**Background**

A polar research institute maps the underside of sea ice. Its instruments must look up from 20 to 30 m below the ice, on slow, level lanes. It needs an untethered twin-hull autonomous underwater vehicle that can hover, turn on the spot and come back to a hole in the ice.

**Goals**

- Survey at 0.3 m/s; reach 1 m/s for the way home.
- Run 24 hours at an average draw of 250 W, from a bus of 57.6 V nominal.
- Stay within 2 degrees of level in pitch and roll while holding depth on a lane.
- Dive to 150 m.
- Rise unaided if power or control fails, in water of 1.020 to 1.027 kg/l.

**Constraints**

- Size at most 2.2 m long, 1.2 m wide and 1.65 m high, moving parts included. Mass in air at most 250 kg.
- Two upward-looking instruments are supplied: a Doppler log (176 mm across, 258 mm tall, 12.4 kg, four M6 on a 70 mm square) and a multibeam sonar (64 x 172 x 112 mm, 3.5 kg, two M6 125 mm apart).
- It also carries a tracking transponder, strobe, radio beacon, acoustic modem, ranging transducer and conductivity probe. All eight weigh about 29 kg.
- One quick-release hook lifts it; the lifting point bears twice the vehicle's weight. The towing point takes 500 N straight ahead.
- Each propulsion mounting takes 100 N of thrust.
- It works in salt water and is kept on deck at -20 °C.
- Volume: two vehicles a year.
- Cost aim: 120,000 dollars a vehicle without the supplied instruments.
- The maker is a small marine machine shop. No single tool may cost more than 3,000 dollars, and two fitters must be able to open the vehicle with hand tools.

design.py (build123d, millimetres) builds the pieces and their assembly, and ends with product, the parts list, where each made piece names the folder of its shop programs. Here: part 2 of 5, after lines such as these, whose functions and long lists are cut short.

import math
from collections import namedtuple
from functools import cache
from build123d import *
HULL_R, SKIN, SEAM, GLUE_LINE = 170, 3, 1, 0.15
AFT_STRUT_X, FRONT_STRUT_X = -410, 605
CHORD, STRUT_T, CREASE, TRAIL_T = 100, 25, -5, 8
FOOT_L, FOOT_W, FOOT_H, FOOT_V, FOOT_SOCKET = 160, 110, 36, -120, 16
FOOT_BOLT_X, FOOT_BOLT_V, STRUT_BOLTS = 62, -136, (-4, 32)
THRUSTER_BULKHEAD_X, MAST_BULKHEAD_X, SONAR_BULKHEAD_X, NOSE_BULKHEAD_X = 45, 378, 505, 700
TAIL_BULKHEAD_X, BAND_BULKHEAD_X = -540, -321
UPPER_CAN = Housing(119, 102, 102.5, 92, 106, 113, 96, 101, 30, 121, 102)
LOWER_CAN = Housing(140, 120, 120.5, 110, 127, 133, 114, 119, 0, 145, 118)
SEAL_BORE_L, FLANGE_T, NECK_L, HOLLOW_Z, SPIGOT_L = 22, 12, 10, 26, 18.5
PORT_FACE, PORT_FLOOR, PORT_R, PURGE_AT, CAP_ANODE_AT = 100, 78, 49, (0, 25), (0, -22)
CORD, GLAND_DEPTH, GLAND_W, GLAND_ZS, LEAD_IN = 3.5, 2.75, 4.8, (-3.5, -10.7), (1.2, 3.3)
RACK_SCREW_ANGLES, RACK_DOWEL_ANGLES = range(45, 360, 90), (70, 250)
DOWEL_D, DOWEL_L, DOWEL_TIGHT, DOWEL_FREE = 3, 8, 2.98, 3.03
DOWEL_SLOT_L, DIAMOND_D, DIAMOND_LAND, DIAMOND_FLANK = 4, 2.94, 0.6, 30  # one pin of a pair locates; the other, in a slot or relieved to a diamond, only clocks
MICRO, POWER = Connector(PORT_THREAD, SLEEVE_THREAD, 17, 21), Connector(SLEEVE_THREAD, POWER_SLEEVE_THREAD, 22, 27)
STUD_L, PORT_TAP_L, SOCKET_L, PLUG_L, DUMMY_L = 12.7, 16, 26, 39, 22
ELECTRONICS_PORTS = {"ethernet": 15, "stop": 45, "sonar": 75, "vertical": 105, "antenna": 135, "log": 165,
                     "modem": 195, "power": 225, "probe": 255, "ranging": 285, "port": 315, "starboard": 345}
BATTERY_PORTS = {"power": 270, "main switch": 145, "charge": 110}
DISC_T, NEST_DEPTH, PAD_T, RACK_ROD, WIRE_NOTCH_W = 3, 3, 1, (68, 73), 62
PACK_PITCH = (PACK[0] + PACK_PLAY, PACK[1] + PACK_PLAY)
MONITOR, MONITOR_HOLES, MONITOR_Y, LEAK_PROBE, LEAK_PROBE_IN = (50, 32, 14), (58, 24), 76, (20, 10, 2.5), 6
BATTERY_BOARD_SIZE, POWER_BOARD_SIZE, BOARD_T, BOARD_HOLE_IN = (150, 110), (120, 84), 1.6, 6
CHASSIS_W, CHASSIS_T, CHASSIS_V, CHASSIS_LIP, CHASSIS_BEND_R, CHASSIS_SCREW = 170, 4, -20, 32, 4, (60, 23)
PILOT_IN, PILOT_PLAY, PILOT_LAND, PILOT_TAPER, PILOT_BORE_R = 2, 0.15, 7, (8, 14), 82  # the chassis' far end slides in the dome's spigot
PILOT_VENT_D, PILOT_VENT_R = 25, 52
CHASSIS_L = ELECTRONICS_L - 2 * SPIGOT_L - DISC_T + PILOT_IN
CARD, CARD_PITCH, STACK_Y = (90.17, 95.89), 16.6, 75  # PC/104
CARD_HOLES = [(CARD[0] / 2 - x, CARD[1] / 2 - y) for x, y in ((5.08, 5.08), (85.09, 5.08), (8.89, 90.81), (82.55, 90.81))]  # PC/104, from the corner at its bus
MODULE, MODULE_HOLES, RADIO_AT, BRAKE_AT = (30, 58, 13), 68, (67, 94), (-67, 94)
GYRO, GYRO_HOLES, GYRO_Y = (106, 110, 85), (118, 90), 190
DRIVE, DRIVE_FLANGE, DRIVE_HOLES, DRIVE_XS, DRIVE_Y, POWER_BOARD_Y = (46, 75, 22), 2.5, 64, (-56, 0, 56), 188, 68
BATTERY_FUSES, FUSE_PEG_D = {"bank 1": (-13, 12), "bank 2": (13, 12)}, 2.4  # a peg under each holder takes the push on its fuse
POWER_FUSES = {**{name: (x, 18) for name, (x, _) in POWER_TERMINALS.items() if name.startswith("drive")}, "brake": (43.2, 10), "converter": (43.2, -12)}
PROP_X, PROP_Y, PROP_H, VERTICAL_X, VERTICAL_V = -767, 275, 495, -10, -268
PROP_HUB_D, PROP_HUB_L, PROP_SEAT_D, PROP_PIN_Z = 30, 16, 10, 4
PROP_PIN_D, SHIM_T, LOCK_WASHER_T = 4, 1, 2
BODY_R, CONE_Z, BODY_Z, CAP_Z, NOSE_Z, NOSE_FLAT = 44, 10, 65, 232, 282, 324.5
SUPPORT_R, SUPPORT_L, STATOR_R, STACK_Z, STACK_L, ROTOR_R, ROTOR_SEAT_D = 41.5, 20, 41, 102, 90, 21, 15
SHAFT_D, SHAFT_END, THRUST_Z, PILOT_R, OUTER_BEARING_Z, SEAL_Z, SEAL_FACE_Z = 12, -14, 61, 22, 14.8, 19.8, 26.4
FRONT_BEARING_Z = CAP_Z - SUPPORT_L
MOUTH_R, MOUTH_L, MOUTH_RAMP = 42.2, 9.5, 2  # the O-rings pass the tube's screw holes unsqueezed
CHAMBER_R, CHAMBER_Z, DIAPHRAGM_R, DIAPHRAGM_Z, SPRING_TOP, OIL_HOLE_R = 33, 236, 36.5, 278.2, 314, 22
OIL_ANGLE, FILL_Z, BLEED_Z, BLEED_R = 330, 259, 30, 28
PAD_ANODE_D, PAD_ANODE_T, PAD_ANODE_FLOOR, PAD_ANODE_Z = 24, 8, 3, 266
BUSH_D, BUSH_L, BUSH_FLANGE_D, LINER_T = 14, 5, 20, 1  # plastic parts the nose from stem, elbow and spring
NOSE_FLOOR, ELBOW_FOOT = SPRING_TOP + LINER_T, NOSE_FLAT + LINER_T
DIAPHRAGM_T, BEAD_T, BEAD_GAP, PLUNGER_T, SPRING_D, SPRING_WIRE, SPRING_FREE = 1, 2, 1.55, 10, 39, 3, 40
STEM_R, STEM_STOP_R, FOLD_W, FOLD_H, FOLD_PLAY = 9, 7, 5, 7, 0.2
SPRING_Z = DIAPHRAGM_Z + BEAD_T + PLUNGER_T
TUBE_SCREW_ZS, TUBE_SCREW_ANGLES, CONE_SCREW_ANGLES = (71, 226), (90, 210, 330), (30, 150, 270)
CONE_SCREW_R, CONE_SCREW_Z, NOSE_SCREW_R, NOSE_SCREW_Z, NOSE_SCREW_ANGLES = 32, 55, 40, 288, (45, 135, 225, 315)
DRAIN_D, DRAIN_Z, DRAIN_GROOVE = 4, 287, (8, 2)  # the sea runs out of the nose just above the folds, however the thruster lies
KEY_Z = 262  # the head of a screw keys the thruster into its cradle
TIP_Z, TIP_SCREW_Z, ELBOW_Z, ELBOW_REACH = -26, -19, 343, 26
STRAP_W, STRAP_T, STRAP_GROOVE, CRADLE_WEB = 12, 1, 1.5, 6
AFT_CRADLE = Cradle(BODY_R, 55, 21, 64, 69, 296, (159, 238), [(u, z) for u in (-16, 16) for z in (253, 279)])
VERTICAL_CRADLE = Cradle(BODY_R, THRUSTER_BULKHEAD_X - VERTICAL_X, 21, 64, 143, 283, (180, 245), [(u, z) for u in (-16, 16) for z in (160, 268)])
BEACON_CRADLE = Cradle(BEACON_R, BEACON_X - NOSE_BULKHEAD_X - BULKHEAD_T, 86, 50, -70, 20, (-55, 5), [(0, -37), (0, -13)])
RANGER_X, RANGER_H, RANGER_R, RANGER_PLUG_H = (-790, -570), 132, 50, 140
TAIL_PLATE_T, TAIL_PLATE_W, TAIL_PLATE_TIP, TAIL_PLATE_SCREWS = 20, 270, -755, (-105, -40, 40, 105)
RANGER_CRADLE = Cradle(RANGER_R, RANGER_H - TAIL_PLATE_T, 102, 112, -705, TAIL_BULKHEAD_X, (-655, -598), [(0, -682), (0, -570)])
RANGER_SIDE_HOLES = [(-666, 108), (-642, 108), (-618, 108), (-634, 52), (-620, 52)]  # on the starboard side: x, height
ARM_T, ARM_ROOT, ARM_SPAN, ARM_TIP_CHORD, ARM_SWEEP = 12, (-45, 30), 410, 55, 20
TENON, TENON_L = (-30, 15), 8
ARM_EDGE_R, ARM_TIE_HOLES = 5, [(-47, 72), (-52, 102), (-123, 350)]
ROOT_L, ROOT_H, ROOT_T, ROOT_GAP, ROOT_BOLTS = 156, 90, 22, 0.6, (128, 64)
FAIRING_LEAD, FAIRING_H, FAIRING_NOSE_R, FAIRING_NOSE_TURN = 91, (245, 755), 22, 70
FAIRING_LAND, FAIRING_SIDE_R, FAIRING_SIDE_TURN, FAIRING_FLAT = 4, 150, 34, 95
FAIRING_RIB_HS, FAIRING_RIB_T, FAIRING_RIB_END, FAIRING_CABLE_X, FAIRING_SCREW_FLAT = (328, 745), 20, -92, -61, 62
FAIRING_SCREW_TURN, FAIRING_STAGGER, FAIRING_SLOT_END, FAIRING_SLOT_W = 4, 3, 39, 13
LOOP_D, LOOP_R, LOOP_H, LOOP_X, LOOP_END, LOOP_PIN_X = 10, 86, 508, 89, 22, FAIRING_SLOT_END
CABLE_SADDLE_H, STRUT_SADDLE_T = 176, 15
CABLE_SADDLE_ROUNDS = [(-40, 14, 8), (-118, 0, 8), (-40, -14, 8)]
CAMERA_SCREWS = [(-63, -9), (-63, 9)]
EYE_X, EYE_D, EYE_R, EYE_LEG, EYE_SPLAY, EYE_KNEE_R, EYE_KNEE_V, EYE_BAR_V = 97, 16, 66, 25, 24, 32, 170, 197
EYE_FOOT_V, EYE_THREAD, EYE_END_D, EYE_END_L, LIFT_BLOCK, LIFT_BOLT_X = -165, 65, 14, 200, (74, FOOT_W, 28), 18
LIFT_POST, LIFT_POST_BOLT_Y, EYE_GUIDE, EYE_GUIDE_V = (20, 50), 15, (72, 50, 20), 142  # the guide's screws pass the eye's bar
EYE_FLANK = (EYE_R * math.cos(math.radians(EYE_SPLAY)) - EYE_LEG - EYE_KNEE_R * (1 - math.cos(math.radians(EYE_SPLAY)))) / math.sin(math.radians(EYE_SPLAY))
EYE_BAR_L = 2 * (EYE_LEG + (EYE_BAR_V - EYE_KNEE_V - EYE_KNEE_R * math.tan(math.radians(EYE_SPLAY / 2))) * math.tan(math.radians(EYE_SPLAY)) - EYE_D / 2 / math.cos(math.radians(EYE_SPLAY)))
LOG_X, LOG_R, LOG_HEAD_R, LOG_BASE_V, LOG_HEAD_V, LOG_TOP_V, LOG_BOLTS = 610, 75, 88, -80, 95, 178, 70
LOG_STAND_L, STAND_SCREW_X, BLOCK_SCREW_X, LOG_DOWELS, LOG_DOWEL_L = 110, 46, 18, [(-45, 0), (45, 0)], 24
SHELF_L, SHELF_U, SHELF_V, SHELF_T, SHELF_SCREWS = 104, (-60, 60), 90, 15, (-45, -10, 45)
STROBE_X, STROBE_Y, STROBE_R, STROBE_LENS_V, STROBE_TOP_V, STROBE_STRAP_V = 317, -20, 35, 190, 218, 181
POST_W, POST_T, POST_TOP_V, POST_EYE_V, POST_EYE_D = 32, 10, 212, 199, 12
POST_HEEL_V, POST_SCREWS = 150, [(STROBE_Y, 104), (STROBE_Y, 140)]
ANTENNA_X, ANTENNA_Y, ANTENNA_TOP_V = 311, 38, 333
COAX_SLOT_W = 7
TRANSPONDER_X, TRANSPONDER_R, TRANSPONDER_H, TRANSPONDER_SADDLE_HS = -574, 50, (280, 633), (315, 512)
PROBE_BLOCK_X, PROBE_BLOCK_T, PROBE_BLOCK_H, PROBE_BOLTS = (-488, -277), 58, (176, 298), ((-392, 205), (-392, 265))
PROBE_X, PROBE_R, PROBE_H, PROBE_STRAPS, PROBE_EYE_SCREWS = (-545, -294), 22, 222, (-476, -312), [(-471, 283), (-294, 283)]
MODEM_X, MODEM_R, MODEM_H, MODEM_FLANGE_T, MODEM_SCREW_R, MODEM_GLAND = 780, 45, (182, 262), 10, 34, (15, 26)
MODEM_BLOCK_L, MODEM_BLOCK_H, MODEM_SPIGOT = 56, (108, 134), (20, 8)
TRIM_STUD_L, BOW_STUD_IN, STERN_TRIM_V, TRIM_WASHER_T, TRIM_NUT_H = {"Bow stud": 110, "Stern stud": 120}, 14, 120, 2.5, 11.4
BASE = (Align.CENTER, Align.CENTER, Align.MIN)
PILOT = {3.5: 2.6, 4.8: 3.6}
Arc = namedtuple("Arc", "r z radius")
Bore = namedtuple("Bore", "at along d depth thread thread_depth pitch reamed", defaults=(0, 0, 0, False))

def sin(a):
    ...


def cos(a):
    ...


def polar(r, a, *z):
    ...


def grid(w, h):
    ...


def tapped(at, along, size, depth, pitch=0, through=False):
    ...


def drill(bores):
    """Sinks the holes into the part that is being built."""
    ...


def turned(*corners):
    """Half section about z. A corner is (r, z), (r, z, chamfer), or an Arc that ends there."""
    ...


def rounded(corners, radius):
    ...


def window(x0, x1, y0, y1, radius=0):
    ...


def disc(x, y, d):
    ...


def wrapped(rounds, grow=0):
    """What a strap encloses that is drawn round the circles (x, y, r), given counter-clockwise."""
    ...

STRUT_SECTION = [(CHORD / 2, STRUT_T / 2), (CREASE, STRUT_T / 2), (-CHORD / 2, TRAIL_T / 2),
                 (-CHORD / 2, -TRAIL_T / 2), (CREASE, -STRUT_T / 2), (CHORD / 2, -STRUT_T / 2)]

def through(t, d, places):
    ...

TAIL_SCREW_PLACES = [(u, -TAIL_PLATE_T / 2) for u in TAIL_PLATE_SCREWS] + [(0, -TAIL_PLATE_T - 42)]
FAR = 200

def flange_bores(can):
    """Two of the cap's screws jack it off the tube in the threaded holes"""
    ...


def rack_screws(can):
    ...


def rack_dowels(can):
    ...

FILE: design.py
def port_bores(can, ports):
    places = [((*PURGE_AT, PORT_FACE), 8)] + [(polar(PORT_R, a, PORT_FACE), (POWER if name == "power" else MICRO).stud) for name, a in ports.items()]
    return (flange_bores(can) + [tapped((*p, -SPIGOT_L), (0, 0, 1), 4, 9) for p in rack_screws(can)]
            + [Bore((*p, -SPIGOT_L), (0, 0, 1), DOWEL_TIGHT, DOWEL_L, reamed=True) for p in rack_dowels(can)]
            + [tapped(at, (0, 0, -1), d, PORT_TAP_L)._replace(depth=PORT_FACE - PORT_FLOOR) for at, d in places] + [tapped((*CAP_ANODE_AT, PORT_FACE), (0, 0, -1), 6, 12)])


DOME_CAP_BORES = flange_bores(UPPER_CAN) + [tapped((0, 0, UPPER_CAN.pole_face), (0, 0, -1), 6, 10)]
BATTERY_DOME_BORES = flange_bores(LOWER_CAN) + [tapped((0, 0, LOWER_CAN.pole_face), (0, 0, -1), 10, BOW_STUD_IN + 2.5)]
BATTERY_CAP_BORES = port_bores(LOWER_CAN, BATTERY_PORTS)
ELECTRONICS_CAP_BORES = port_bores(UPPER_CAN, ELECTRONICS_PORTS) + [tapped((0, 0, PORT_FACE), (0, 0, -1), 10, PORT_FACE - PORT_FLOOR, 1, True)]


def end_cap(can, face, floor, bores):
    """A dome with a flat crown, on a flange and a spigot (H8/f7 once anodised) with two O-ring grooves. Its wall stands over the tube's."""
    centre, spigot, root = FLANGE_T + NECK_L, can.seal_r - 0.09, can.seal_r - GLAND_DEPTH
    grooves = [corner for z in GLAND_ZS[::-1] for corner in ((spigot, z - GLAND_W), (root, z - GLAND_W), (root, z), (spigot, z))]
    with BuildPart() as cap:
        revolve(turned((can.hollow_r, -SPIGOT_L, 1.2), (spigot, -SPIGOT_L, 1), *grooves, (spigot, 0), (can.r, 0, 0.5), (can.r, FLANGE_T, 0.5), (can.dome_r, FLANGE_T), (can.dome_r, centre),
                       Arc(math.sqrt(can.dome_r ** 2 - (face - centre) ** 2), face, -can.dome_r), (0, face), (0, floor),
                       (math.sqrt(can.hollow_r ** 2 - (floor - HOLLOW_Z) ** 2), floor, 8), Arc(can.hollow_r, HOLLOW_Z, can.hollow_r)), Axis.Z)
        drill(bores)
    return cap.part


def make_dome_cap():
    return end_cap(UPPER_CAN, UPPER_CAN.pole_face, UPPER_CAN.pole_floor, DOME_CAP_BORES)


def make_battery_dome():
    return end_cap(LOWER_CAN, LOWER_CAN.pole_face, LOWER_CAN.pole_floor, BATTERY_DOME_BORES)


def make_electronics_cap():
    return end_cap(UPPER_CAN, PORT_FACE, PORT_FLOOR, ELECTRONICS_CAP_BORES)


def make_battery_cap():
    return end_cap(LOWER_CAN, PORT_FACE, PORT_FLOOR, BATTERY_CAP_BORES)


STANDOFF_HOLE, CLINCH_HOLE = 4.2, 5.4
RACK_RODS = grid(2 * RACK_ROD[0], 2 * RACK_ROD[1])


def rack_outline():
    with BuildSketch() as outline:
        Circle(LOWER_CAN.disc_r)
        with Locations((-LOWER_CAN.disc_r, 0), (LOWER_CAN.disc_r, 0)):
            RectangleRounded(2 * (LOWER_CAN.disc_r - PACK_PITCH[0] - 3), WIRE_NOTCH_W, 5, mode=Mode.SUBTRACT)
        with Locations(*RACK_RODS):
            Circle(2.75, mode=Mode.SUBTRACT)
    return outline.sketch


PACK_SPOTS = [(i * PACK_PITCH[0] / 2, j * PACK_PITCH[1]) for j in (-1, 0, 1) for i in (-1, 1)] + [(0, j * 2 * PACK_PITCH[1]) for j in (-1, 1)]
NEST_BLOCKS = [(i * PACK_PITCH[0], j * PACK_PITCH[1]) for i, j in ((2, 3), (1, 5))]


def pack_nest():
    with BuildSketch() as nest:
        for block in NEST_BLOCKS:
            RectangleRounded(*block, 5)
    return nest.sketch


def make_rack_disc():
    """A tier of eight packs stands in its nest."""
    with BuildPart() as plate:
        extrude(rack_outline(), DISC_T + NEST_DEPTH)
        extrude(Plane.XY.offset(DISC_T) * pack_nest(), NEST_DEPTH, mode=Mode.SUBTRACT)
    return plate.part


def inner_outline():
    """Clear of the rack's screws, and of the dome's spigot."""
    with BuildSketch() as outline:
        add(rack_outline())
        Circle(LOWER_CAN.rack_r - 6, mode=Mode.INTERSECT)
    return outline.sketch


def make_rack_pad():
    with BuildPart() as pad:
        extrude(inner_outline(), PAD_T)
    return pad.part


def plate_dowel_bore(can):
    return Bore((*rack_dowels(can)[0], DISC_T), (0, 0, -1), DOWEL_FREE, DISC_T, reamed=True)


def plate_dowel_slot(can):
    """For the second dowel; it points at the first one's hole."""
    with BuildSketch() as slot:
        with Locations(rack_dowels(can)[1]):
            SlotOverall(DOWEL_SLOT_L, DOWEL_FREE, rotation=RACK_DOWEL_ANGLES[1])
    return slot.sketch


def board_holes(size):
    return grid(size[0] - 2 * BOARD_HOLE_IN, size[1] - 2 * BOARD_HOLE_IN)


BOARD_PLATE_POSTS = board_holes(BATTERY_BOARD_SIZE) + [(x, MONITOR_Y + y) for x, y in grid(*MONITOR_HOLES)]
BOARD_PLATE_BORES = through(DISC_T, STANDOFF_HOLE, BOARD_PLATE_POSTS)
CHASSIS_SCREWS = [(k * CHASSIS_SCREW[0], CHASSIS_V + CHASSIS_SCREW[1]) for k in (-1, 1)]


def make_rack_plate():
    """Screwed to the cap while it is still empty; the tiers are stacked on it."""
    with BuildPart() as plate:
        with BuildSketch():
            add(rack_outline())
            with Locations(*rack_screws(LOWER_CAN)):
                Circle(2.25, mode=Mode.SUBTRACT)
        extrude(amount=DISC_T)
        drill([plate_dowel_bore(LOWER_CAN)])
        extrude(plate_dowel_slot(LOWER_CAN), DISC_T, mode=Mode.SUBTRACT)
    return plate.part


def make_board_plate():
    """Ends the rack under the dome, where plugs and fuses lie open."""
    with BuildPart() as plate:
        extrude(inner_outline(), DISC_T)
        drill(BOARD_PLATE_BORES)
    return plate.part


def make_chassis_plate():
    with BuildPart() as plate:
        with BuildSketch():
            Circle(UPPER_CAN.disc_r)
            add([window(-56, 56, 14, 64, 10), window(-60, 60, -64, -28, 10)], mode=Mode.SUBTRACT)
            with Locations(*CHASSIS_SCREWS, *rack_screws(UPPER_CAN)):
                Circle(2.25, mode=Mode.SUBTRACT)
        extrude(amount=DISC_T)
        drill([plate_dowel_bore(UPPER_CAN)])
        extrude(plate_dowel_slot(UPPER_CAN), DISC_T, mode=Mode.SUBTRACT)
    return plate.part


PILOT_BORES = through(DISC_T, 4.5, CHASSIS_SCREWS) + through(DISC_T, PILOT_VENT_D, [polar(PILOT_VENT_R, a) for a in RACK_SCREW_ANGLES])
PILOT_TIP = DISC_T - PILOT_LAND - PILOT_TAPER[1]


def make_chassis_pilot():
    """Holds the gyro's end of the chassis on the housing's axis within 0.03 degrees, and lets a driver by to the rack's screws.
    Its cone finds the dome's spigot from 9 off centre, and its land is in before the cap's screws bite."""
    r = UPPER_CAN.hollow_r - PILOT_PLAY
    with BuildPart() as cup:
        revolve(turned((0, 0), (PILOT_BORE_R, 0), (PILOT_BORE_R, PILOT_TIP), (r - PILOT_TAPER[0], PILOT_TIP), (r, DISC_T - PILOT_LAND), (r, DISC_T, 0.5), (0, DISC_T)), Axis.Z)
        drill(PILOT_BORES)
    return cup.part


STACK_SCREWS = [(x, STACK_Y + y) for x, y in CARD_HOLES]
MODULE_SCREWS = [(x, y + k * MODULE_HOLES / 2) for x, y in (RADIO_AT, BRAKE_AT) for k in (-1, 1)]
GYRO_DOWEL_XS = (-GYRO_HOLES[0] / 2, GYRO_HOLES[0] / 2)
GYRO_SCREWS = [(x, GYRO_Y + y) for x, y in grid(*GYRO_HOLES)]
DRIVE_SCREWS = [(x, DRIVE_Y + k * DRIVE_HOLES / 2) for x in DRIVE_XS for k in (-1, 1)]
POWER_BOARD_POSTS = [(x, POWER_BOARD_Y + y) for x, y in board_holes(POWER_BOARD_SIZE)]
CHASSIS_BORES = ([tapped((*p, CHASSIS_T), (0, 0, -1), 3, CHASSIS_T, through=True) for p in STACK_SCREWS + DRIVE_SCREWS + MODULE_SCREWS]
                 + [Bore((x, GYRO_Y, CHASSIS_T), (0, 0, -1), DOWEL_TIGHT, CHASSIS_T, reamed=True) for x in GYRO_DOWEL_XS]
                 + through(CHASSIS_T, CLINCH_HOLE, GYRO_SCREWS) + through(CHASSIS_T, STANDOFF_HOLE, POWER_BOARD_POSTS)
                 + [tapped((k * CHASSIS_SCREW[0], y, CHASSIS_SCREW[1]), (0, way, 0), 4, CHASSIS_T, through=True) for k in (-1, 1) for y, way in ((0, 1), (CHASSIS_L, -1))])


def make_chassis():
    """A tray along y with a lip turned up at each end."""
    with BuildPart() as tray:
        with BuildSketch(Plane.YZ):
            add(window(0, CHASSIS_L, 0, FAR, CHASSIS_BEND_R + CHASSIS_T))
            add(window(CHASSIS_T, CHASSIS_L - CHASSIS_T, CHASSIS_T, FAR, CHASSIS_BEND_R), mode=Mode.SUBTRACT)
            add(window(0, CHASSIS_L, 0, CHASSIS_LIP), mode=Mode.INTERSECT)
        extrude(amount=CHASSIS_W / 2, both=True)
        drill(CHASSIS_BORES)
    return tray.part


def circuit_board(size, fuses):
    with BuildPart() as board:
        with BuildSketch():
            Rectangle(*size)
            with Locations(*board_holes(size)):
                Circle(1.6, mode=Mode.SUBTRACT)
            with Locations(*fuses.values()):
                Circle(FUSE_PEG_D / 2, mode=Mode.SUBTRACT)
        extrude(amount=BOARD_T)
    return board.part


def make_battery_board():
    return circuit_board(BATTERY_BOARD_SIZE, BATTERY_FUSES)


def make_power_board():
    return circuit_board(POWER_BOARD_SIZE, POWER_FUSES)


# ---------------------------------------------------------------- thruster

SMALL_CORD, SMALL_GLAND, SMALL_GLAND_W, SMALL_GLAND_IN = 2.5, 1.95, 3.3, 3.7
SUPPORT_FIT, MOUTH_FIT, LAND_L = SUPPORT_R - 0.03, MOUTH_R - 0.03, MOUTH_L - 0.5


def tube_screw_bores(z):
    return [tapped(polar(MOUTH_FIT, a, z), polar(-1, a, 0), 4, 8) for a in TUBE_SCREW_ANGLES]


THRUSTER_TUBE_BORES = [Bore(polar(BODY_R, a, z), polar(-1, a, 0), 4.2, 4) for z in TUBE_SCREW_ZS for a in TUBE_SCREW_ANGLES]
REAR_SUPPORT_BORES = tube_screw_bores(TUBE_SCREW_ZS[0]) + [tapped(polar(CONE_SCREW_R, a, BODY_Z), (0, 0, 1), 4, 12) for a in CONE_SCREW_ANGLES]
FILL_PORT = tapped(polar(BODY_R, OIL_ANGLE, FILL_Z), polar(-1, OIL_ANGLE, 0), 8, BODY_R - CHAMBER_R + 1, 1, True)
PAD_ANODE_TAP = tapped((BODY_R, 0, PAD_ANODE_Z), (-1, 0, 0), 4, 6.3)
BLEED_PORT = tapped(polar(BLEED_R + 6, OIL_ANGLE, BLEED_Z), polar(-1, OIL_ANGLE, 0), 8, 15.5, 1)._replace(depth=BLEED_R - 5)
FRONT_SUPPORT_BORES = (tube_screw_bores(TUBE_SCREW_ZS[1]) + [Bore(polar(OIL_HOLE_R, a, FRONT_BEARING_Z), (0, 0, 1), 8, CHAMBER_Z - FRONT_BEARING_Z) for a in CONE_SCREW_ANGLES]
                       + [tapped(polar(NOSE_SCREW_R, a, NOSE_Z), (0, 0, -1), 3, 8) for a in NOSE_SCREW_ANGLES]
                       + [FILL_PORT, PAD_ANODE_TAP, tapped((0, -BODY_R, KEY_Z), (0, 1, 0), 4, 6.3)])
CONE_BORES = [Bore(polar(CONE_SCREW_R, a, BODY_Z), (0, 0, -1), 4.5, BODY_Z - CONE_SCREW_Z) for a in CONE_SCREW_ANGLES] + [BLEED_PORT]
NOSE_BORES = ([Bore(polar(NOSE_SCREW_R, a, NOSE_Z), (0, 0, 1), 3.4, NOSE_SCREW_Z - NOSE_Z) for a in NOSE_SCREW_ANGLES]
              + [Bore(polar(13.5, a, NOSE_FLOOR), (0, 0, 1), 3, NOSE_FLAT - NOSE_FLOOR + 1) for a in CONE_SCREW_ANGLES]
              + [Bore(polar(BODY_R, a, DRAIN_Z), polar(-1, a, 0), DRAIN_D, BODY_R - CHAMBER_R + 1) for a in range(0, 360, 90)])
CONE_SCALLOP, NOSE_SCALLOP = 9, 6.5
SHAFT_BORES = [Bore((-PROP_SEAT_D / 2, 0, PROP_PIN_Z), (1, 0, 0), PROP_PIN_D + 0.03, PROP_SEAT_D, reamed=True)]
SHAFT_TAP = tapped((0, 0, SHAFT_END), (0, 0, 1), 5, 11)
STEM_Z, STEM_THREAD, STEM_RELIEF, STEM_BORE = (267, 342), 12, 2, 5.5  # M12 x 1
STEM_FLATS, STEM_HEX_L, STEM_SPIGOT_D, STEM_SPIGOT_Z = 19, 6, 10, 333.5
STEM_GLAND_D, STEM_GLAND_Z, STEM_GLAND_W = 7.7, 338, 2


def make_thruster_tube():
    with BuildPart() as tube:
        revolve(turned((MOUTH_R, BODY_Z, 0.5), (BODY_R, BODY_Z, 0.3), (BODY_R, CAP_Z, 0.3), (MOUTH_R, CAP_Z, 0.5), (MOUTH_R, CAP_Z - MOUTH_L),
                       (SUPPORT_R, CAP_Z - MOUTH_L - MOUTH_RAMP), (SUPPORT_R, FRONT_BEARING_Z - 0.5), (STATOR_R - 1, FRONT_BEARING_Z - 0.5),
                       (STATOR_R - 1, STACK_Z + STACK_L), (STATOR_R, STACK_Z + STACK_L), (STATOR_R, BODY_Z + SUPPORT_L + 1), (SUPPORT_R, BODY_Z + SUPPORT_L + 0.5),
                       (SUPPORT_R, BODY_Z + MOUTH_L + MOUTH_RAMP), (MOUTH_R, BODY_Z + MOUTH_L)), Axis.Z)
        drill(THRUSTER_TUBE_BORES)
    return tube.part


def make_rear_support():
    """Carries the two thrust bearings, 12 x 28 x 8."""
    end = BODY_Z + SUPPORT_L
    groove = end - SMALL_GLAND_IN
    with BuildPart() as support:
        revolve(turned((14, THRUST_Z, 0.3), (PILOT_R - 0.03, THRUST_Z, 0.5), (PILOT_R - 0.03, BODY_Z), (MOUTH_FIT, BODY_Z, 0.3),
                       (MOUTH_FIT, BODY_Z + LAND_L), (SUPPORT_FIT, BODY_Z + LAND_L + 1), (SUPPORT_FIT, groove - SMALL_GLAND_W),
                       (SUPPORT_R - SMALL_GLAND, groove - SMALL_GLAND_W), (SUPPORT_R - SMALL_GLAND, groove), (SUPPORT_FIT, groove), (SUPPORT_FIT, end, 0.8),
                       (12, end, 0.5), (12, THRUST_Z + 16), (14, THRUST_Z + 16)), Axis.Z)
        drill(REAR_SUPPORT_BORES)
    return support.part


def make_front_support():
    """Holds the spare oil. The front bearing, 10 x 26 x 8, slides in its seat (G7) with room behind it, so it takes no thrust."""
    z, groove, seat = FRONT_BEARING_Z, FRONT_BEARING_Z + SMALL_GLAND_IN, 13.01
    with BuildPart() as support:
        revolve(turned((seat, z, 0.5), (SUPPORT_FIT, z, 0.8), (SUPPORT_FIT, groove), (SUPPORT_R - SMALL_GLAND, groove), (SUPPORT_R - SMALL_GLAND, groove + SMALL_GLAND_W),
                       (SUPPORT_FIT, groove + SMALL_GLAND_W), (SUPPORT_FIT, CAP_Z - LAND_L - 1), (MOUTH_FIT, CAP_Z - LAND_L), (MOUTH_FIT, CAP_Z),
                       (BODY_R, CAP_Z, 0.3), (BODY_R, NOSE_Z, 0.3), (DIAPHRAGM_R, NOSE_Z, 0.3), (DIAPHRAGM_R, DIAPHRAGM_Z),
                       (CHAMBER_R, DIAPHRAGM_Z, 0.8), (CHAMBER_R, CHAMBER_Z), (10, CHAMBER_Z), (10, z + 9), (seat, z + 9)), Axis.Z)
        drill(FRONT_SUPPORT_BORES)
    return support.part


def scallops(radius, angles, width):
    """Recesses for screw heads, open outward."""
    with BuildSketch() as slots:
        with PolarLocations(radius + 7, len(angles), angles[0]):
            SlotCenterToCenter(14, width)
    return slots.sketch


def make_output_cone():
    """Carries the outer bearing, 12 x 21 x 5, the seat of the shaft seal, and beside that the bleed plug."""
    with BuildPart() as cone:
        revolve(turned((7, CONE_Z), (17, CONE_Z), Arc(BODY_R, BODY_Z, -100), (PILOT_R + 2.7, BODY_Z), (PILOT_R + 2.7, BODY_Z - 1.55), (PILOT_R, BODY_Z - 1.55, 0.3),
                       (PILOT_R, THRUST_Z), (12.5, THRUST_Z, 0.3), (12.5, SEAL_FACE_Z), (11.5, SEAL_FACE_Z, 0.4), (11.5, SEAL_Z), (10.5, SEAL_Z, 0.3),
                       (10.5, OUTER_BEARING_Z), (9, OUTER_BEARING_Z), (9, OUTER_BEARING_Z - 0.6), (7, OUTER_BEARING_Z - 0.6)), Axis.Z)
        extrude(Plane.XY.offset(CONE_SCREW_Z) * scallops(CONE_SCREW_R, CONE_SCREW_ANGLES, CONE_SCALLOP), -CONE_SCREW_Z, mode=Mode.SUBTRACT)
        drill(CONE_BORES)
    return cone.part


def make_thruster_nose():
    """Open to the sea at its tip, and drained at its foot; its spigot clamps the diaphragm's rim."""
    rim, spring = DIAPHRAGM_Z + BEAD_GAP, SPRING_D / 2 + 1
    with BuildPart() as nose:
        revolve(turned((CHAMBER_R, rim, 0.8), (DIAPHRAGM_R - 0.04, rim, 0.3), (DIAPHRAGM_R - 0.04, NOSE_Z), (BODY_R, NOSE_Z),
                       Arc(math.sqrt(BODY_R ** 2 - (NOSE_FLAT - NOSE_Z) ** 2), NOSE_FLAT, -BODY_R), (BUSH_D / 2, NOSE_FLAT), (BUSH_D / 2, NOSE_FLOOR),
                       (spring, NOSE_FLOOR), (spring, NOSE_Z + 12, 1), (CHAMBER_R, NOSE_Z + 12)), Axis.Z)
        extrude(Plane.XY.offset(NOSE_SCREW_Z) * scallops(NOSE_SCREW_R, NOSE_SCREW_ANGLES, NOSE_SCALLOP), BODY_R, mode=Mode.SUBTRACT)
        drill(NOSE_BORES)
    return nose.part


SHAFT_SEATS = [(PROP_SEAT_D - 0.03, SHAFT_END, PROP_HUB_L / 2 + SHIM_T), (SHAFT_D - 0.02, PROP_HUB_L / 2 + SHIM_T, THRUST_Z - 1.3), (SHAFT_D + 0.01, THRUST_Z, THRUST_Z + 16),
               (ROTOR_SEAT_D - 0.04, STACK_Z, STACK_Z + STACK_L), (10.004, FRONT_BEARING_Z, FRONT_BEARING_Z + 9)]  # diameter, from, to


def make_shaft():
    prop, seal, thrust, rotor, front = [(d / 2, a, b) for d, a, b in SHAFT_SEATS]
    with BuildPart() as shaft:
        revolve(turned((0, SHAFT_END), (prop[0], prop[1], 0.5), (prop[0], prop[2]), (seal[0], seal[1], 0.4), (seal[0], seal[2]), (5, seal[2]), (5, thrust[1]),
                       (thrust[0], thrust[1]), (thrust[0], thrust[2]), (8.5, thrust[2], 0.3), (8.5, rotor[1], 0.3), (rotor[0], rotor[1]), (rotor[0], rotor[2] - 2), (7, rotor[2]),
                       (7, front[1], 0.3), (front[0], front[1]), (front[0], front[2], 0.5), (0, front[2])), Axis.Z)
        drill(SHAFT_BORES + [SHAFT_TAP])
    return shaft.part


def make_tip_cone():
    hub = -PROP_HUB_L / 2
    with BuildPart() as tip:
        revolve(turned((4.75, TIP_Z), (7, TIP_Z), Arc(13, hub, -40), (PROP_SEAT_D / 2, hub, 0.4), (PROP_SEAT_D / 2, SHAFT_END - 1), (2.75, SHAFT_END - 1),
                       (2.75, TIP_SCREW_Z), (4.75, TIP_SCREW_Z)), Axis.Z)
    return tip.part


def stem_hexagon():
    with BuildSketch() as hexagon:
        RegularPolygon(STEM_FLATS / 2, 6, major_radius=False)
    return hexagon.sketch


def make_lead_stem():
    """Brings the motor's leads through the middle of the diaphragm. Its washer stops on a collar, so the nut can't crush the bead.
    It is screwed into the elbow by its hexagon, and seals in the elbow's plain bore."""
    r, root, stop, shoulder = STEM_THREAD / 2, STEM_THREAD / 2 - 0.8, DIAPHRAGM_Z, DIAPHRAGM_Z + BEAD_GAP
    spigot, gland = STEM_SPIGOT_D / 2 - 0.03, (STEM_GLAND_Z, STEM_GLAND_Z + STEM_GLAND_W)
    with BuildPart() as stem:
        revolve(turned((0, STEM_Z[0]), (r, STEM_Z[0], 0.8), (r, stop - STEM_RELIEF), (root, stop - STEM_RELIEF), (root, stop), (STEM_STOP_R, stop), (STEM_STOP_R, shoulder),
                       (STEM_R, shoulder, 0.3), (STEM_R, SPRING_TOP), (root, SPRING_TOP), (root, SPRING_TOP + STEM_RELIEF), (r, SPRING_TOP + STEM_RELIEF),
                       (r, STEM_SPIGOT_Z - 1), (spigot, STEM_SPIGOT_Z), (spigot, gland[0]), (STEM_GLAND_D / 2, gland[0]), (STEM_GLAND_D / 2, gland[1]), (spigot, gland[1]),
                       (spigot, STEM_Z[1], 0.5), (0, STEM_Z[1])), Axis.Z)
        extrude(Plane.XY.offset(SPRING_TOP) * stem_hexagon(), -STEM_HEX_L)
        with Locations((0, 0, STEM_Z[1])):
            Hole(STEM_BORE / 2, STEM_Z[1] - STEM_Z[0])
    return stem.part


def plunger_slot():
    return window(-BODY_R, BODY_R, -DRAIN_D / 2, DRAIN_D / 2, DRAIN_D / 2 - 0.1)


def make_plunger():
    """The diaphragm's two folds roll on its bore and its rim. A slot under the spring drains its bore."""
    z, pilot, bore, rim = SPRING_Z - PLUNGER_T, SPRING_D / 2 - SPRING_WIRE - 0.3, STEM_R + FOLD_W, CHAMBER_R - FOLD_W
    with BuildPart() as plunger:
        revolve(turned((bore, z, 0.5), (rim, z, 1), (rim, SPRING_Z, 0.5), (pilot, SPRING_Z), (pilot, SPRING_Z + 5, 0.5), (bore, SPRING_Z + 5)), Axis.Z)
        extrude(Plane.XY.offset(DRAIN_Z) * plunger_slot(), PLUNGER_T, mode=Mode.SUBTRACT)
    return plunger.part


def ring(outside, bore, height):
    with BuildPart() as part:
        with BuildSketch():
            Circle(outside / 2)
            Circle(bore / 2, mode=Mode.SUBTRACT)
        extrude(amount=height)
    return part.part

def diaphragm_face(depth, outward=True):
    """The corners of the sea side (depth 0) or the oil side, from the stem to the rim or back. Both clamped edges are beads."""
    z, crown, radius = DIAPHRAGM_Z + BEAD_T - depth, DIAPHRAGM_Z + BEAD_T + FOLD_H - FOLD_W / 2, FOLD_W / 2 - FOLD_PLAY - depth
    way, bead = 1 if outward else -1, DIAPHRAGM_Z if depth else z
    corners = [(STEM_STOP_R + 0.15, bead), (DIAPHRAGM_R - 0.5, bead)][::way]
    for middle, start, end in zip((STEM_R + FOLD_W / 2, CHAMBER_R - FOLD_W / 2)[::way], (bead, z), (z, bead)):
        near, far = middle - way * radius, middle + way * radius
        corners[-1:-1] = [(near, start), (near, crown), Arc(middle, crown + radius, way * radius), Arc(far, crown, way * radius), (far, end)]
    return corners


def make_diaphragm():
    """Rolls 9 inward as cold and depth shrink the oil by up to 22 ml, and 4 outward as it warms. The thruster is filled standing on its nose:
    oil is pumped in at the check valve until the bleed runs clear, the bleed is plugged, and pumping goes on to 0.33 bar, where it stands as drawn."""
    with BuildPart() as diaphragm:
        revolve(turned(*diaphragm_face(0), *diaphragm_face(DIAPHRAGM_T, False)), Axis.Z)
    return diaphragm.part


def make_compensator_spring():
    return ring(SPRING_D, SPRING_D - 2 * SPRING_WIRE, SPRING_TOP - SPRING_Z)


# ---------------------------------------------------------------- mounts

def cradle_bores(spec):
    """Screws pass through a thruster's low cradle, which has a hole for the key, and bite into a high one from below."""
    if spec.height < 30:
        return ([Bore((u, spec.height - spec.axis, z), (0, -1, 0), 11, spec.height - CRADLE_WEB) for u, z in spec.screws]
                + [Bore((u, spec.height - spec.axis, z), (0, -1, 0), 5.5, spec.height) for u, z in spec.screws]
                + [Bore((0, spec.height - spec.axis, KEY_Z), (0, -1, 0), 7.5, spec.height)])
    return [Bore((u, -spec.axis, z), (0, 1, 0), PILOT[4.8], 26) for u, z in spec.screws]


RANGER_JIG_BORES = ([Bore((0, -RANGER_H - TAIL_SCREW_PLACES[-1][1], RANGER_CRADLE.end), (0, 0, -1), PILOT[4.8], 26)]
                    + [Bore((-RANGER_CRADLE.width / 2, h - RANGER_H, x), (1, 0, 0), 5, 7) for x, h in RANGER_SIDE_HOLES])


def drain_groove(spec):
    """From under the nose's drain out through the cradle's end."""
    width = DRAIN_GROOVE[0]
    return Plane.XZ.offset(spec.r + DRAIN_GROOVE[1]) * window(-width / 2, width / 2, DRAIN_Z - width / 2, spec.end + 2 * width, width / 2 - 0.5)


def cradle(spec, more=(), drained=False):
    """Lies under a cylinder along z; the straps pass through grooves in its base."""
    with BuildPart() as block:
        with BuildSketch(Plane.XZ.offset(spec.axis)):
            add(window(-spec.width / 2, spec.width / 2, spec.start, spec.end, 8))
        extrude(amount=-spec.height)
        with Locations((0, 0, spec.start)):
            Cylinder(spec.r, spec.end - spec.start, align=BASE, mode=Mode.SUBTRACT)
        with Locations(*[(0, -spec.axis, z) for z in spec.straps]):
            Box(spec.width, 2 * STRAP_GROOVE, STRAP_W + 2, mode=Mode.SUBTRACT)
        if drained:
            extrude(drain_groove(spec), spec.height, dir=(0, 1, 0), mode=Mode.SUBTRACT)
        drill(cradle_bores(spec) + list(more))
    return block.part


def make_aft_cradle():
    return cradle(AFT_CRADLE, drained=True)


def make_vertical_cradle():
    return cradle(VERTICAL_CRADLE)


def make_beacon_cradle():
    return cradle(BEACON_CRADLE)


def make_ranger_cradle():
    return cradle(RANGER_CRADLE, RANGER_JIG_BORES)


def tenon_slot():
    with BuildSketch() as slot:
        with Locations((sum(TENON) / 2, 0)):
            SlotCenterToCenter(TENON[1] - TENON[0] + 0.4, ARM_T + 0.4)
    return slot.sketch


def make_arm_root():
    """Half of the clamp on the aft strut; z runs outward from the strut's middle plane."""
    with BuildPart() as root:
        with BuildSketch(Plane.XY.offset(ROOT_GAP / 2)):
            RectangleRounded(ROOT_L, ROOT_H, 5)
            add(tenon_slot(), mode=Mode.SUBTRACT)
            with Locations(*grid(*ROOT_BOLTS)):
                Circle(4.5, mode=Mode.SUBTRACT)
        extrude(amount=ROOT_T - ROOT_GAP / 2)
        Box(CHORD + 0.4, ROOT_H, STRUT_T, mode=Mode.SUBTRACT)
    return root.part


ARM_TIP_X = ARM_ROOT[1] - (ARM_SPAN - ROOT_T) * math.tan(math.radians(ARM_SWEEP))
ARM_BORES = ([Bore((PROP_X - AFT_STRUT_X + z, PROP_Y + u, ARM_T / 2), (0, 0, -1), 5.5, ARM_T) for u, z in AFT_CRADLE.screws]
             + [Bore((ARM_TIP_X - ARM_TIP_CHORD / 2 + 6 + k * 12, ARM_SPAN - 18, ARM_T / 2), (0, 0, -1), 10, ARM_T) for k in (-1, 1)]
             + [Bore((*p, ARM_T / 2), (0, 0, -1), 4, ARM_T) for p in ARM_TIE_HOLES])


ARM_LEAD = (ARM_ROOT[1], ROOT_T), (ARM_TIP_X, ARM_SPAN)


def arm_outline():
    with BuildSketch() as outline:
        Polygon((ARM_ROOT[0], ROOT_T), (TENON[0], ROOT_T), (TENON[0], ROOT_T - TENON_L), (TENON[1], ROOT_T - TENON_L), (TENON[1], ROOT_T), *ARM_LEAD,
                (ARM_TIP_X - ARM_TIP_CHORD, ARM_SPAN), align=None)
        fillet(outline.vertices().sort_by(Axis.X)[0], 8)
    return outline.sketch


def make_thruster_arm():
    """Drawn for port, about the strut's middle. Its leading edge is rounded."""
    with BuildPart() as arm:
        extrude(arm_outline(), ARM_T / 2, both=True)
        fillet(arm.edges().sort_by_distance((Vector(ARM_LEAD[0]) + Vector(ARM_LEAD[1])) / 2)[:2], ARM_EDGE_R)
        drill(ARM_BORES)
    return arm.part


STRUT_FRONT_CORNERS = [(CHORD / 2, -STRUT_T / 2, 0), (CHORD / 2, STRUT_T / 2, 0)]
TRANSPONDER_ROUNDS = [*STRUT_FRONT_CORNERS, (TRANSPONDER_X - AFT_STRUT_X, 0, TRANSPONDER_R)]


def strut_saddle(rounds, aft, fore, *cuts):
    """A wedge that a strap draws onto a strut's trailing edge."""
    with BuildPart() as saddle:
        with BuildSketch():
            add(wrapped(rounds))
            add(window(aft, fore, -FAR, FAR), mode=Mode.INTERSECT)
            Polygon(*STRUT_SECTION, align=None, mode=Mode.SUBTRACT)
            add([disc(-CHORD / 2, 0, TRAIL_T + 2), *cuts], mode=Mode.SUBTRACT)
        extrude(amount=STRUT_SADDLE_T)
    return saddle.part


def make_transponder_saddle():
    centre = TRANSPONDER_X - AFT_STRUT_X
    return strut_saddle(TRANSPONDER_ROUNDS, centre + 30, -20, disc(centre, 0, 2 * TRANSPONDER_R))


def make_cable_saddle():
    return strut_saddle(STRUT_FRONT_CORNERS + CABLE_SADDLE_ROUNDS, -FAR, -15, *(disc(*p, PILOT[3.5]) for p in CAMERA_SCREWS))


def fairing_line(inset):
    """The port side of the fairing, from the leading edge aft."""
    with BuildLine() as line:
        nose = JernArc((FAIRING_LEAD - inset, 0), (0, 1), FAIRING_NOSE_R - inset, FAIRING_NOSE_TURN)
        land = Line(nose @ 1, nose @ 1 + (nose % 1) * FAIRING_LAND)
        side = JernArc(land @ 1, land % 1, FAIRING_SIDE_R - inset, FAIRING_SIDE_TURN)
        flat = Line(side @ 1, side @ 1 + (side % 1) * FAIRING_FLAT)
    return nose, land, side, flat


def fairing_screws(inset, h):
    """Where the screws enter at one rib, and their way in."""
    side, flat = fairing_line(inset)[2:]
    spots = [(side, FAIRING_SCREW_TURN / FAIRING_SIDE_TURN, 0), (flat, FAIRING_SCREW_FLAT / FAIRING_FLAT, FAIRING_STAGGER)]
    return [(((e @ t).X, k * (e @ t).Y, h + k * shift), (-(e % t).Y, k * (e % t).X, 0)) for k in (-1, 1) for e, t, shift in spots]


def fairing_bores():
    return [Bore(*s, 4, SKIN + 0.5) for h in FAIRING_RIB_HS for s in fairing_screws(0, h)]


def fairing_slots():
    """The tow loop's legs pass through the leading edge."""
    with BuildSketch(Plane.XZ) as slots:
        with Locations(*[((FAIRING_LEAD + FAIRING_SLOT_END) / 2 + 5, LOOP_H + k * LOOP_R) for k in (-1, 1)]):
            SlotCenterToCenter(FAIRING_LEAD - FAIRING_SLOT_END + 10, FAIRING_SLOT_W)
    return slots.sketch


def make_strut_fairing():
    with BuildPart() as fairing:
        with BuildSketch(Plane.XY.offset(FAIRING_H[0])):
            with BuildLine():
                outer, inner = fairing_line(0), fairing_line(SKIN)
                add([*outer, *inner])
                Line(outer[-1] @ 1, inner[-1] @ 1)
                mirror(about=Plane.XZ)
            make_face()
        extrude(amount=FAIRING_H[1] - FAIRING_H[0])
        extrude(fairing_slots(), CHORD, both=True, mode=Mode.SUBTRACT)
        drill(fairing_bores())
    return fairing.part


SET_SCREW_X = 25


def fairing_rib_outline():
    with BuildSketch() as outline:
        with BuildLine():
            inner = fairing_line(SKIN + 0.2)
            add(list(inner[:3]))
            end = inner[3] @ ((FAIRING_RIB_END - (inner[3] @ 0).X) / (inner[3] @ 1 - inner[3] @ 0).X)
            Polyline(inner[3] @ 0, end, (end.X, 0))
            mirror(about=Plane.XZ)
        make_face()
        flank = [(CHORD / 2 + 0.3, STRUT_T / 2 + 0.3), (CREASE - 20, STRUT_T / 2 + 0.3), (-CHORD / 2 - 0.3, TRAIL_T / 2 + 3)]
        add(rounded(flank + [(x, -y) for x, y in flank[::-1]], 4.5), mode=Mode.SUBTRACT)
        with Locations(*[(CHORD / 2 - 2, k * (STRUT_T / 2 - 2)) for k in (-1, 1)]):
            Circle(4.5, mode=Mode.SUBTRACT)
        add(window(FAIRING_CABLE_X - 4, FAIRING_CABLE_X + 4, -4, FAR, 3.5), mode=Mode.SUBTRACT)
    return outline.sketch


def fairing_rib_bores():
    return ([Bore(*s, PILOT[3.5], 10.7) for s in fairing_screws(SKIN + 0.2, FAIRING_RIB_T / 2)]
            + [tapped((SET_SCREW_X, 28.5, FAIRING_RIB_T / 2), (0, -1, 0), 6, 28.5 - STRUT_T / 2, through=True)])


def make_fairing_rib():
    with BuildPart() as plate:
        extrude(fairing_rib_outline(), FAIRING_RIB_T)
        drill(fairing_rib_bores())
    return plate.part


LOOP_BORES = [Bore((LOOP_PIN_X, -LOOP_D / 2, k * LOOP_R), (0, 1, 0), 4.3, LOOP_D) for k in (-1, 1)]


def make_tow_loop():
    with BuildPart() as loop:
        with BuildLine(Plane.XZ) as path:
            Line((LOOP_END, -LOOP_R), (LOOP_X, -LOOP_R))
            CenterArc((LOOP_X, 0), LOOP_R, -90, 180)
            Line((LOOP_X, LOOP_R), (LOOP_END, LOOP_R))
        with BuildSketch(Plane((LOOP_END, 0, -LOOP_R), z_dir=(1, 0, 0))):
            Circle(LOOP_D / 2)
        sweep(path=path.line)
        drill(LOOP_BORES)
    return loop.part


def make_lifting_eye():
    """z is the height above the upper hull's axis; both legs are turned down, and end in M14."""
    with BuildPart() as eye:
        with BuildLine(Plane.XZ) as path:
            leg = Line((EYE_LEG, EYE_FOOT_V), (EYE_LEG, EYE_KNEE_V))
            knee = JernArc(leg @ 1, (0, 1), EYE_KNEE_R, -EYE_SPLAY)
            flank = Line(knee @ 1, knee @ 1 + (knee % 1) * EYE_FLANK)
            bow = JernArc(flank @ 1, flank % 1, EYE_R, 180 + 2 * EYE_SPLAY)
            flank = Line(bow @ 1, bow @ 1 + (bow % 1) * EYE_FLANK)
            knee = JernArc(flank @ 1, flank % 1, EYE_KNEE_R, -EYE_SPLAY)
            Line(knee @ 1, (-EYE_LEG, EYE_FOOT_V))
        with BuildSketch(Plane((EYE_LEG, 0, EYE_FOOT_V))):
            Circle(EYE_D / 2)
        sweep(path=path.line)
        with BuildSketch(Plane.XY.offset(EYE_FOOT_V)):
            with Locations((-EYE_LEG, 0), (EYE_LEG, 0)):
                Circle(EYE_D)
                Circle(EYE_END_D / 2, mode=Mode.SUBTRACT)
        extrude(amount=EYE_END_L, mode=Mode.SUBTRACT)
    return eye.part


def make_eye_bar():
    with BuildPart() as bar:
        Cylinder(EYE_D / 2, 2 * EYE_BAR_L, rotation=(0, 90, 0))
        for k in (-1, 1):
            split(bisect_by=Plane((k * EYE_BAR_L / 2, 0, 0), z_dir=(-k * cos(EYE_SPLAY), 0, sin(EYE_SPLAY))))
    return bar.part


def cross_block(length, height, bores):
    """Stands between the rails, with z = 0 at its middle."""
    with BuildPart() as block:
        Box(length, FOOT_W, height)
        chamfer(block.edges().filter_by(Axis.Z), 2)
        drill(bores)
    return block.part


def side_pilots(x):
    return [Bore((i * x, j * FOOT_W / 2, 0), (0, -j, 0), PILOT[4.8], 23) for i in (-1, 1) for j in (-1, 1)]


LIFT_POST_BOLTS, LIFT_POST_V, GUIDE_COUNTERBORE = [(0, k * LIFT_POST_BOLT_Y) for k in (-1, 1)], FOOT_BOLT_V + LIFT_BLOCK[2] / 2, (14, 8.5)
LIFT_POST_BORES = [tapped((*p, z), (0, 0, way), d, 24) for p in LIFT_POST_BOLTS for z, way, d in ((LIFT_POST_V, 1, 10), (EYE_GUIDE_V, -1, 8))]
EYE_GUIDE_BORES = ([Bore((k * EYE_LEG, 0, EYE_GUIDE[2] / 2), (0, 0, -1), EYE_D + 0.5, EYE_GUIDE[2]) for k in (-1, 1)]
                   + [Bore((*p, EYE_GUIDE[2] / 2), (0, 0, -1), d, depth) for p in LIFT_POST_BOLTS for d, depth in (GUIDE_COUNTERBORE, (8.5, EYE_GUIDE[2]))])
LIFT_BLOCK_BORES = ([Bore((k * EYE_LEG, 0, LIFT_BLOCK[2] / 2), (0, 0, -1), EYE_END_D + 0.5, LIFT_BLOCK[2]) for k in (-1, 1)]
                    + [Bore((*p, LIFT_BLOCK[2] / 2), (0, 0, -1), 10.5, LIFT_BLOCK[2]) for p in LIFT_POST_BOLTS]
                    + [tapped((i * LIFT_BOLT_X, j * FOOT_W / 2, 0), (0, -j, 0), 10, 22) for i in (-1, 1) for j in (-1, 1)])
LOG_STAND_H, MODEM_BLOCK_T = LOG_BASE_V - FOOT_V, MODEM_BLOCK_H[1] - MODEM_BLOCK_H[0]
LOG_STAND_BORES = side_pilots(STAND_SCREW_X) + [Bore((*p, -LOG_STAND_H / 2), (0, 0, 1), d, depth) for d, depth in ((13, 11), (6.6, LOG_STAND_H)) for p in grid(LOG_BOLTS, LOG_BOLTS)]
LOG_DOWEL_BORES = [Bore((*p, LOG_STAND_H / 2), (0, 0, -1), 6.03, LOG_STAND_H, reamed=True) for p in LOG_DOWELS]
MODEM_BLOCK_BORES = side_pilots(BLOCK_SCREW_X) + [Bore((0, 0, MODEM_BLOCK_T / 2), (0, 0, -1), d, depth) for d, depth in ((MODEM_SPIGOT[0], MODEM_SPIGOT[1] + 1), (9, MODEM_BLOCK_T))]


def make_lift_block():
    return cross_block(LIFT_BLOCK[0], LIFT_BLOCK[2], LIFT_BLOCK_BORES)


def make_lift_post():
    """Stands on the lift block between the eye's legs, and takes a slanting pull off their threads."""
    with BuildPart() as post:
        with BuildSketch(Plane.XY.offset(LIFT_POST_V)):
            Rectangle(*LIFT_POST)
        extrude(amount=EYE_GUIDE_V - LIFT_POST_V)
        drill(LIFT_POST_BORES)
    return post.part


def make_eye_guide():
    """Holds both legs just under the skin: 500 N across the crown, 187 above it, bends them with 116 MPa."""
    with BuildPart() as guide:
        Box(*EYE_GUIDE)
        chamfer(guide.edges().filter_by(Axis.Z), 2)
        drill(EYE_GUIDE_BORES)
    return guide.part


def make_log_stand():
    """The foot's milled face sets its pitch and roll, the rails its heading, and two dowels the log's."""
    return cross_block(LOG_STAND_L, LOG_STAND_H, LOG_STAND_BORES + LOG_DOWEL_BORES)


def make_modem_block():
    return cross_block(MODEM_BLOCK_L, MODEM_BLOCK_T, MODEM_BLOCK_BORES)


MODEM_SCREWS = [polar(MODEM_SCREW_R, a) for a in (0, 120, 240)]
MODEM_POST_BORES = [Bore((*p, MODEM_H[0]), (0, 0, -1), 5.5, MODEM_FLANGE_T) for p in MODEM_SCREWS]
MODEM_POST_TAP = tapped((0, 0, MODEM_BLOCK_H[1] - MODEM_SPIGOT[1]), (0, 0, 1), 8, 22)


def gland_slot():
    """Open to the rim, so that the transducer's moulded cable slips in from the side."""
    with BuildSketch() as slot:
        SlotCenterPoint(Vector(MODEM_GLAND) * 1.4, MODEM_GLAND, 13)
    return slot.sketch


def make_modem_post():
    under, foot, spigot = MODEM_H[0] - MODEM_FLANGE_T, MODEM_BLOCK_H[1], MODEM_SPIGOT[0] / 2 - 0.1
    with BuildPart() as post:
        revolve(turned((0, foot - MODEM_SPIGOT[1]), (spigot, foot - MODEM_SPIGOT[1], 1), (spigot, foot), (15, foot), (15, under),
                       (MODEM_R + 1, under, 1), (MODEM_R + 1, MODEM_H[0], 1), (0, MODEM_H[0])), Axis.Z)
        extrude(Plane.XY.offset(under) * gland_slot(), MODEM_FLANGE_T, mode=Mode.SUBTRACT)
        drill(MODEM_POST_BORES + [MODEM_POST_TAP])
    return post.part


SHELF_BORES = [Bore((MAST_BULKHEAD_X, u, SHELF_T / 2), (-1, 0, 0), PILOT[4.8], 26) for u in SHELF_SCREWS]


def shelf_outline():
    """The antenna's moulded lead, which carries its nut, slips in from the side; the stud then drops into the hole, and is too thick for the slot."""
    with BuildSketch() as outline:
        add(window(MAST_BULKHEAD_X - SHELF_L, MAST_BULKHEAD_X, *SHELF_U, 5))
        add([disc(ANTENNA_X, ANTENNA_Y, 10.5), window(ANTENNA_X - COAX_SLOT_W / 2, ANTENNA_X + COAX_SLOT_W / 2, ANTENNA_Y, FAR)], mode=Mode.SUBTRACT)
    return outline.sketch


def make_mast_shelf():
    with BuildPart() as shelf:
        extrude(shelf_outline(), SHELF_T)
        drill(SHELF_BORES)
    return shelf.part


POST_X, POST_V = (STROBE_X + STROBE_R + MAST_BULKHEAD_X) / 2, (SHELF_V + POST_TOP_V) / 2
POST_L, POST_DEPTH = POST_TOP_V - SHELF_V, MAST_BULKHEAD_X - STROBE_X - STROBE_R
POST_BORES = [tapped((v - POST_V, POST_DEPTH / 2, 0), (0, -1, 0), 6, 14) for _, v in POST_SCREWS] + [Bore((POST_EYE_V - POST_V, -POST_DEPTH / 2, 0), (0, 1, 0), POST_EYE_D, POST_T)]


def make_strobe_post():
    """About its middle; x runs up, and y forward to the heel that is screwed to the bulkhead."""
    x, y, heel = POST_L / 2, POST_DEPTH / 2, POST_HEEL_V - POST_V
    with BuildPart() as post:
        with BuildSketch(Plane.XY.offset(-POST_W / 2)) as outline:
            Polygon((-x, -y), (x, -y), (x, POST_T - y), (heel, POST_T - y), (heel, y), (-x, y), align=None)
            fillet(outline.vertices().sort_by_distance((heel, POST_T - y, 0))[0], 11)
            fillet(outline.vertices().group_by(Axis.X)[-1], 4)
        extrude(amount=POST_W)
        drill(POST_BORES)
    return post.part


TAIL_PLATE_BORES = (through(TAIL_PLATE_T, 5.5, [(z, u) for u, z in RANGER_CRADLE.screws])
                    + [Bore((TAIL_BULKHEAD_X, y, TAIL_PLATE_T / 2), (-1, 0, 0), PILOT[4.8], 26) for y in TAIL_PLATE_SCREWS])


def tail_plate_outline():
    with BuildSketch() as outline:
        add(window(TAIL_PLATE_TIP, TAIL_BULKHEAD_X, -TAIL_PLATE_W / 2, TAIL_PLATE_W / 2))
        fillet(outline.vertices().group_by(Axis.X)[0], TAIL_PLATE_W / 2 - 5)
    return outline.sketch


def make_tail_plate():
    with BuildPart() as plate:
        extrude(tail_plate_outline(), TAIL_PLATE_T)
        drill(TAIL_PLATE_BORES)
    return plate.part


PROBE_COUNTERBORE = 35
PROBE_BLOCK_BORES = ([Bore((*p, PROBE_BLOCK_T), (0, 0, -1), d, depth) for d, depth in ((17, PROBE_COUNTERBORE), (9, PROBE_BLOCK_T)) for p in PROBE_BOLTS]
                     + [Bore((*p, PROBE_BLOCK_T), (0, 0, -1), PILOT[4.8], 20) for p in PROBE_EYE_SCREWS])


def probe_block_outline():
    return window(*PROBE_BLOCK_X, *PROBE_BLOCK_H, 5)


def make_probe_block():
    """z runs to starboard from the aft strut's side."""
    with BuildPart() as block:
        extrude(probe_block_outline(), PROBE_BLOCK_T)
        drill(PROBE_BLOCK_BORES)
    return block.part


# ---------------------------------------------------------------- bought parts

def stack(*steps, bore=0):
    """A round part from (diameter, from, to) steps."""
    with BuildPart() as part:
        for d, a, b in steps:
            with Locations((0, 0, a)):
                Cylinder(d / 2, b - a, align=BASE)
        if bore:
            Cylinder(bore / 2, 1000, mode=Mode.SUBTRACT)
    return part.part


def cap_screw(d, length):
    """ISO 4762."""
    head, key = {3: (5.5, 2.5), 4: (7, 3), 5: (8.5, 4), 6: (10, 5), 8: (13, 6), 10: (16, 8)}[d]
    with BuildPart() as screw:
        revolve(turned((0, -length), (d / 2, -length, 0.4), (d / 2, 0), (head / 2, 0), (head / 2, d, d / 10), (0, d)), Axis.Z)
        with BuildSketch(Plane.XY.offset(d)):
            RegularPolygon(key / 2, 6, major_radius=False)
        extrude(amount=-0.55 * d, mode=Mode.SUBTRACT)
    return screw.part


def button_screw(d, length):
    """ISO 7380."""
    head, height, key = {4: (7.6, 2.2, 2.5), 5: (9.5, 2.75, 3)}[d]
    with BuildPart() as screw:
        revolve(turned((0, -length), (d / 2, -length, 0.4), (d / 2, 0), (head / 2, 0), (head / 2, 0.4), Arc(0.65 * key, height, -0.6 * head), (0, height)), Axis.Z)
        with BuildSketch(Plane.XY.offset(height)):
            RegularPolygon(key / 2, 6, major_radius=False)
        extrude(amount=-0.6 * height, mode=Mode.SUBTRACT)
    return screw.part


def tapping_screw(d, length):
    head, height = {3.5: (6.6, 2.9), 4.8: (9.1, 4)}[d]
    with BuildPart() as screw:
        revolve(turned((0, -length), (0.1 * d, -length), (d / 2, 0.8 * d - length), (d / 2, 0), (head / 2, 0), (head / 2, height, height / 3), (0, height)), Axis.Z)
        with Locations((0, 0, height), Location((0, 0, height), (0, 0, 90))):
            Box(head / 2, 0.8, height, mode=Mode.SUBTRACT)
    return screw.part


def nut(d, flats, height, collar=0):
    with BuildPart() as part:
        with BuildSketch():
            RegularPolygon(flats / 2, 6, major_radius=False)
        extrude(amount=height)
        if collar:
            Cylinder(0.47 * flats, collar, align=BASE)
        Hole(d / 2)
    return part.part


def o_ring(name):
    """As it sits in its groove."""
    _, cord, root = O_RINGS[name]
    with BuildPart() as part:
        Torus((root + cord) / 2, cord / 2)
    return part.part


def bearing_ring(outside, bore, width):
    with BuildPart() as part:
        revolve(turned((bore / 2, 0, 0.3), (outside / 2, 0, 0.3), (outside / 2, width, 0.3), (bore / 2, width, 0.3)), Axis.Z)
    return part.part


def threaded_rod(d, length):
    return stack((d, -length, 0))


def dowel_pin(d, length):
    with BuildPart() as pin:
        revolve(turned((0, 0), (d / 2, 0, 0.3), (d / 2, length, 0.3), (0, length)), Axis.Z)
    return pin.part


def make_diamond_pin():
    """Pressed in with its two lands across the line to the gyro's round dowel, which runs along x."""
    r, tip = DIAMOND_D / 2, math.sqrt(DIAMOND_D ** 2 - DIAMOND_LAND ** 2) / 2 + DIAMOND_LAND / 2 * cos(DIAMOND_FLANK) / sin(DIAMOND_FLANK)
    waist = tip * sin(DIAMOND_FLANK) / cos(DIAMOND_FLANK)
    with BuildPart() as pin:
        revolve(turned((0, 0), (DOWEL_D / 2, 0, 0.3), (DOWEL_D / 2, CHASSIS_T), (r, CHASSIS_T), (r, DOWEL_L, 0.5), (0, DOWEL_L)), Axis.Z)
        with BuildSketch(Plane.XY.offset(CHASSIS_T)):
            Circle(DOWEL_D)
            Polygon((waist, 0), (0, tip), (-waist, 0), (0, -tip), align=None, mode=Mode.SUBTRACT)
        extrude(amount=DOWEL_L - CHASSIS_T, mode=Mode.SUBTRACT)
    return pin.part


def make_spring_pin():
    """As it sits in its hole; free, it is 4.5 across."""
    with BuildPart() as pin:
        add(ring(4.08, 2.5, 24))
        with Locations((2, 0)):
            Box(4, 0.3, 24, align=BASE, mode=Mode.SUBTRACT)
    return pin.part
